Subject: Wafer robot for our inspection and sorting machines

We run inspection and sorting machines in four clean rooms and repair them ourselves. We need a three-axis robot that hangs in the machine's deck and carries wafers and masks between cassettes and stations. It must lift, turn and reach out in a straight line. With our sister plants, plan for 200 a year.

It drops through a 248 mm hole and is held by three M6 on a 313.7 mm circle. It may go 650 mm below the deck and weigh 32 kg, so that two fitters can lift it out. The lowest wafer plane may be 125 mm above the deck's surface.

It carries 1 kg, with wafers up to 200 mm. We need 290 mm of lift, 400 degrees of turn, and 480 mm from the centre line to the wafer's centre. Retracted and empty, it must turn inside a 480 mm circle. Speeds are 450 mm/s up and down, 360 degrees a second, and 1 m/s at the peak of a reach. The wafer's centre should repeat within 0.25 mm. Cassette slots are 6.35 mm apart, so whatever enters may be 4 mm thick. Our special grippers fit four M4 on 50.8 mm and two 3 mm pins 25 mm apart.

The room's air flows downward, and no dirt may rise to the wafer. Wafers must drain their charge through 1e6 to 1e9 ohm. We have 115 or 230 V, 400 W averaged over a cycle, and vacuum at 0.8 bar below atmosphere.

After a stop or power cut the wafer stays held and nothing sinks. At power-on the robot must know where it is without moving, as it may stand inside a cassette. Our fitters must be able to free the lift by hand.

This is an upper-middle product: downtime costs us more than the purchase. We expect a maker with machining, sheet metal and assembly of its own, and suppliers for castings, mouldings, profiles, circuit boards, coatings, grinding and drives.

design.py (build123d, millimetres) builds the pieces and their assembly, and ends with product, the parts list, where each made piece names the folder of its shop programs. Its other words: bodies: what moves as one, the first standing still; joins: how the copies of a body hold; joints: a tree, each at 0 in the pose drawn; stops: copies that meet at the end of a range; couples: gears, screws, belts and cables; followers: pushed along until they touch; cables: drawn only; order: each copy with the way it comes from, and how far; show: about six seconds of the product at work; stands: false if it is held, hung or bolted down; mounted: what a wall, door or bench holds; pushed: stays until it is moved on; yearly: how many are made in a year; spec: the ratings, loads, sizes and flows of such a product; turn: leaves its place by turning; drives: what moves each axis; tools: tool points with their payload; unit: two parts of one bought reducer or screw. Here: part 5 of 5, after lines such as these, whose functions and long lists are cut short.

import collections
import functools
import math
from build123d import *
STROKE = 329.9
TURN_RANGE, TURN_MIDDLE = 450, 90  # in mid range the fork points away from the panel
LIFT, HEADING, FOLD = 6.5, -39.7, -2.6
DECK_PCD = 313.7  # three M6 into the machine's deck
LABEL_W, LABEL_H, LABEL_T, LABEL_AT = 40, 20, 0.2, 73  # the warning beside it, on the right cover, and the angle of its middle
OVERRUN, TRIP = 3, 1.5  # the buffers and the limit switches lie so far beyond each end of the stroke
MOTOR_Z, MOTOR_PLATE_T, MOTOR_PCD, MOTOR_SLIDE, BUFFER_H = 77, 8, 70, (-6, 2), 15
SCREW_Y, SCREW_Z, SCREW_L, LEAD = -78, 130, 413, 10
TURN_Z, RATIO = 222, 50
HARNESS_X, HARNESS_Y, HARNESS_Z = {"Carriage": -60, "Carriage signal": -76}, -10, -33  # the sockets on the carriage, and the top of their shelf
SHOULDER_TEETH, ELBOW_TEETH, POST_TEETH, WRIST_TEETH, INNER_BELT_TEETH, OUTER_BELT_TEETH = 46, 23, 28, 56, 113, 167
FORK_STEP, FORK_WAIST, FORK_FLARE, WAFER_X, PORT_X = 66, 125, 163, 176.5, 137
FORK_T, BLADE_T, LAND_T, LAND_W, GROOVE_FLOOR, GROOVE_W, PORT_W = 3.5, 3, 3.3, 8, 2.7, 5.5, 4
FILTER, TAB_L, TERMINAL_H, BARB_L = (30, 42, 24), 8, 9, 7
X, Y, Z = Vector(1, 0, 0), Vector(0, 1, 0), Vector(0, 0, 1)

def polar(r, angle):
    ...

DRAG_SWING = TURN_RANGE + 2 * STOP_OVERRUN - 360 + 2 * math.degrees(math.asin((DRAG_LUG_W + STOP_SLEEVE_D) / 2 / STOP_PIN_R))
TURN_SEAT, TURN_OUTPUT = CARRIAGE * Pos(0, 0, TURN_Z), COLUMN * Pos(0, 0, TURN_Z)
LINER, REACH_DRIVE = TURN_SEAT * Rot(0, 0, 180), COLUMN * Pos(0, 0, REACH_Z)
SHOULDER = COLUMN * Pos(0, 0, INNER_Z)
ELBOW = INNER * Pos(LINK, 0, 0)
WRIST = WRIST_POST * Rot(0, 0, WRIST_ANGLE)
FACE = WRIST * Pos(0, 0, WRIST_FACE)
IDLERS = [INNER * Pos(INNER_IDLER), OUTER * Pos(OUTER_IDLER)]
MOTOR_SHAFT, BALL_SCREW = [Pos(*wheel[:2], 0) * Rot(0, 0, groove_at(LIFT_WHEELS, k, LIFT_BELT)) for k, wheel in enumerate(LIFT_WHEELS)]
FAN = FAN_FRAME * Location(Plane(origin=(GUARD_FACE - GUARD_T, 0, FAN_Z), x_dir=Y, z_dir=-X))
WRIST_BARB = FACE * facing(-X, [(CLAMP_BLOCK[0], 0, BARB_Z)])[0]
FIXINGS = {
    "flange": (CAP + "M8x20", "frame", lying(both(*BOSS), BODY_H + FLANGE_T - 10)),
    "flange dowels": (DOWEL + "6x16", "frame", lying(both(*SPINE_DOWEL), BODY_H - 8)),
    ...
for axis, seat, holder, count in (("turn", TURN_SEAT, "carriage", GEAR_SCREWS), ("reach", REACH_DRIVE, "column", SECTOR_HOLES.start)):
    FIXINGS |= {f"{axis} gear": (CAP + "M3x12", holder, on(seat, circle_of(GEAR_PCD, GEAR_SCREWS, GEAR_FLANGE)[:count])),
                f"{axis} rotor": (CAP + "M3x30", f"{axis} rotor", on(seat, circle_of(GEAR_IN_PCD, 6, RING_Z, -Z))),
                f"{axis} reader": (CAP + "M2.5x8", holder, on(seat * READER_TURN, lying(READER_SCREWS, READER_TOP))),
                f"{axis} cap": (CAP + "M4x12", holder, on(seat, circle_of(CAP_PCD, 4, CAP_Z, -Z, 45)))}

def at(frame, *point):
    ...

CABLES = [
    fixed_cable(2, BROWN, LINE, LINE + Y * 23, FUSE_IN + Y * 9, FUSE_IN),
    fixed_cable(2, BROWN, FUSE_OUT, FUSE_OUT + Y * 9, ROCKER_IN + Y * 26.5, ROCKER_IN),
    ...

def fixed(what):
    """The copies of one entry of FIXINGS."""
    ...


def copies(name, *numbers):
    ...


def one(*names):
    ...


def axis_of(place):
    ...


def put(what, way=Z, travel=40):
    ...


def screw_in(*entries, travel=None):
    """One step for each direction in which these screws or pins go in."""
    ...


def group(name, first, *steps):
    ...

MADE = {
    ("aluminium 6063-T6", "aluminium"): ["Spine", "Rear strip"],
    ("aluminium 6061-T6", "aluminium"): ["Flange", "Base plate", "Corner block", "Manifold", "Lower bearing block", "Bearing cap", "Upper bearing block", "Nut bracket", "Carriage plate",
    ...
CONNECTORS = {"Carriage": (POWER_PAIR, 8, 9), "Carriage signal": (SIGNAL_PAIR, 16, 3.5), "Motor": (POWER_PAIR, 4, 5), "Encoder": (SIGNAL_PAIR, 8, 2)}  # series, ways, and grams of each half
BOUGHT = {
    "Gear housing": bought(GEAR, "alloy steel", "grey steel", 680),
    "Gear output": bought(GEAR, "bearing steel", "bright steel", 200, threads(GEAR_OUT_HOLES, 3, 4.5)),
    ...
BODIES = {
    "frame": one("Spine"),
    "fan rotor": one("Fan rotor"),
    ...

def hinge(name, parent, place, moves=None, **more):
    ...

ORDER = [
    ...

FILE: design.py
    group("fork clamp", one("Fork clamp"), put("Fork seal-1", -Z), put("Barb-2", axis_of(WRIST_BARB), 6)),
    put("@fork clamp"), *screw_in("fork"), put("Solder tag M3-3"), *screw_in("fork tag"), put("Wrist housing-1"), *screw_in("wrist housing"),
    group("rear strip", one("Rear strip"), put("Release button-1", Y), put("Release button nut-1", -Y)),
    group("electrics", one("Tray"), put(copies("Clinch nut", *range(9, 15)), X), put(copies("Clinch nut", 15, 16), Y),
          put(copies("Clinch nut", 17, 18) + copies("Board standoff", *range(1, 9)), -X),
          put(one("Motor supply", "Logic supply", "Braking resistor"), -Y, 100), *screw_in("48 V supply", "24 V supply", "resistor"), put("@rear strip", Y), *screw_in("tray"),
          put(copies("Servo amplifier", 1, 2, 3), -X), *screw_in("amplifiers"), put(one("IO board", "Control board", "Battery box"), X), *screw_in("boards", "battery box")),
    put("@electrics", Y, 160), *screw_in("strip head", "strip foot"),
    put("Right cover-1", X, 130), put("Left cover-1", -X, 130), *screw_in("covers"),
    put("Release label-1", (*polar(1, LABEL_AT), 0), 20),
]
WAFER_CENTRE = list((FACE * Pos(WAFER_X, 0, LAND_T)).position)
TURN_FROM = TURN_MIDDLE - TURN_RANGE / 2 - HEADING

product = {
    "name": "Three-axis wafer handling robot, top mounted",
    "yearly": 200,
    "pieces": {name: {"folder": name.lower().replace(" ", "_"), "material": material, "finish": finish} for (material, finish), names in MADE.items() for name in names} | BOUGHT,
    "bodies": {body: parts + [copy for what, fixing_ in FIXINGS.items() if fixing_[1] == body for copy in fixed(what)] for body, parts in BODIES.items()},
    "joins": [["Stator-1", "Turn housing-1", "glue"], ["Stator-2", "Reach housing-1", "glue"], ["Rotor-1", "Rotor sleeve-1", "glue"], ["Rotor-2", "Rotor sleeve-2", "glue"],
              ["Channel cover-1", "Fork-1", "glue"], ["Release label-1", "Right cover-1", "glue"], ["Cable saddle-1", "Inner link-1", "glue"], ["Cable saddle-2", "Outer link-1", "glue"], ["Cable tie-1", "Cable liner-1", "tie"],
              ["Thin bearing outer ring-1", "Inner link-1", "press"], ["Wrist bush-1", "Wrist post-1", "press"], ["Elbow bush-1", "Elbow post-1", "press"],
              ["Cable saddle-3", "Turn housing-1", "glue"], ["Tube coupler-1", "Cable saddle-1", "clamp"], ["Tube coupler-2", "Cable saddle-3", "clamp"],
              *[[f"Stop sleeve-{k}", f"Hardened pin 5x14-{k}", "press"] for k in (1, 2)],
              *[[f"{ring} outer ring-{k}", f"{piece}-1", "press"] for ring, piece in (("Elbow bearing", "Elbow hub"), ("Idler", "Idler roller")) for k in (1, 2)],
              *[[f"Idler inner ring-{k}", f"Eccentric-{(k + 1) // 2}", "press"] for k in (1, 2, 3, 4)],
              *[[f"Clinch nut-{k}", "Panel-1" if k < 5 else "Fan bracket-1" if k < 9 else "Tray-1", "press"] for k in range(1, 19)],
              *[[f"Board standoff-{k}", "Tray-1", "press"] for k in range(1, 9)],
              *[[copy, "Panel-1", "snap"] for copy in one("Mains switch", "Network socket", "Signal socket", "Stop socket")],
              *[[f"{name} socket-1", "Carriage bracket-1" if name in HARNESS_X else "Column bracket-1", "snap"] for name in CONNECTORS],
              *[[pin, piece, "press"] for what, piece in (("flange dowels", "Spine-1"), ("housing dowels", "Carriage plate-1"), ("fixed pin", "Turn housing-1"), ("stop pin", "Column foot-1"),
                                                          ("turn dowel", "Gear output-1"), ("reach pin", "Inner link-1"), ("reach dowel", "Gear output-2"), ("fork dowels", "Wrist flange-1"),
                                                          ("tube pin", "Motor cap-2"))
                for pin in fixed(what)]],
    "joints": [
        {"name": "lift", "type": "slide", "on": "frame", "moves": "carriage", "at": [0, 0, TURN_Z], "axis": [0, 0, 1], "range": [-LIFT, STROKE - LIFT]},
        hinge("turn", "carriage", TURN_SEAT, "column", range=[TURN_FROM, TURN_FROM + TURN_RANGE]),
        hinge("reach", "column", SHOULDER, "inner link", range=[-90 - FOLD, 90 - FOLD]),
        hinge("elbow", "inner link", ELBOW, "outer link", range=[2 * FOLD - 180, 2 * FOLD + 180]),
        hinge("wrist", "outer link", WRIST, "hand", range=[-90 - FOLD, 90 - FOLD]),
        hinge("ball screw", "frame", BALL_SCREW * Pos(0, 0, SCREW_Z)),
        hinge("lift motor", "frame", MOTOR_SHAFT * Pos(0, 0, MOTOR_Z)),
        hinge("turn rotor", "carriage", TURN_SEAT),
        hinge("reach rotor", "column", REACH_DRIVE),
        hinge("drag ring", "carriage", TURN_SEAT, range=[-DRAG_SWING / 2, DRAG_SWING / 2]),
        hinge("inner idler", "inner link", IDLERS[0]),
        hinge("outer idler", "outer link", IDLERS[1]),
        hinge("fan rotor", "frame", FAN),
    ],
    "stops": [{"joint": "lift", "at": -LIFT - OVERRUN, "between": ["Carriage plate-1", "Buffer-1"]}, {"joint": "lift", "at": STROKE - LIFT + OVERRUN, "between": ["Buffer-3", "Flange-1"]},
              *[{"joint": "drag ring", "at": side * DRAG_SWING / 2, "between": ["Drag ring-1", *fixed("fixed pin")]} for side in (-1, 1)]],
    "couples": [
        {"follows": "ball screw", "drive": "lift", "ratio": -360 / LEAD, "between": ["Ball screw-1", "Ball nut-1"], "unit": True},
        {"follows": "lift motor", "drive": "ball screw", "between": ["Lift pulley-1", "Lift pulley-2"], "belt": "Lift belt-1"},
        {"follows": "turn rotor", "drive": "turn", "ratio": -RATIO, "between": ["Gear input-1", "Gear output-1"], "unit": True},
        {"follows": "reach rotor", "drive": "reach", "ratio": -RATIO, "between": ["Gear input-2", "Gear output-2"], "unit": True},
        {"follows": "elbow", "drive": "reach", "between": ["Elbow hub-1", "Shoulder pulley-1"], "ratio": -SHOULDER_TEETH / ELBOW_TEETH, "belt": "Inner belt-1"},
        {"follows": "wrist", "drive": "elbow", "between": ["Wrist pulley-1", "Post pulley-1"], "ratio": -POST_TEETH / WRIST_TEETH, "belt": "Outer belt-1"},
    ],
    "followers": [{"joint": "drag ring", "between": one("Drag ring", "Stop sleeve"), "pushed": True}],
    "drives": [
        {"joint": "lift", "by": ["Lift motor-1", "Lift motor shaft-1"], "rated": 360, "peak": 1080, "speed": 450, "brake": True},
        {"joint": "turn", "by": ["Stator-1", "Rotor-1"], "rated": 16, "peak": 34, "speed": 360},
        {"joint": "reach", "by": ["Stator-2", "Rotor-2"], "rated": 16, "peak": 18, "speed": 160},  # limited in its amplifier, to spare the inner belt
    ],
    "tools": [{"on": "Fork-1", "at": WAFER_CENTRE, "payload_kg": 1}],
    "cables": CABLES,
    "order": ORDER,
    "show": [{"move": {"lift": 60, "turn": -45}, "seconds": 0.7}, {"move": {"reach": 75}, "seconds": 0.8}, {"move": {"lift": 72}, "seconds": 0.3}, {"move": {"reach": 0}, "seconds": 0.8},
             {"move": {"lift": 280, "turn": 190}, "seconds": 1.1}, {"move": {"reach": 75}, "seconds": 0.8}, {"move": {"lift": 268}, "seconds": 0.3}, {"move": {"reach": 0}, "seconds": 0.8},
             {"move": {"lift": 0, "turn": 0}, "seconds": 1}],
    "stands": False, "mounted": ["Flange-1"],  # at work it hangs in a machine's deck by three M6; it stands on its base only when it is out
    "spec": {"grams": 30000,
             "volts": 230, "watts": 400, "mates": [["Flange-1", f"PCD {DECK_PCD}"]],
             "loads": [{"on": "Fork-1", "newtons": 10, "way": [0, 0, -1], "at": WAFER_CENTRE}],
             "flows": [{"of": "air", "bar": 0.8, "in": list(at(FACE, PORT_X, 0, GROOVE_FLOOR - 0.2)), "out": list(at(WRIST_BARB, 0, 0, BARB_L - 1)), "bore": 1.2}]},  # a vacuum, 0.8 bar under the air's pressure
}
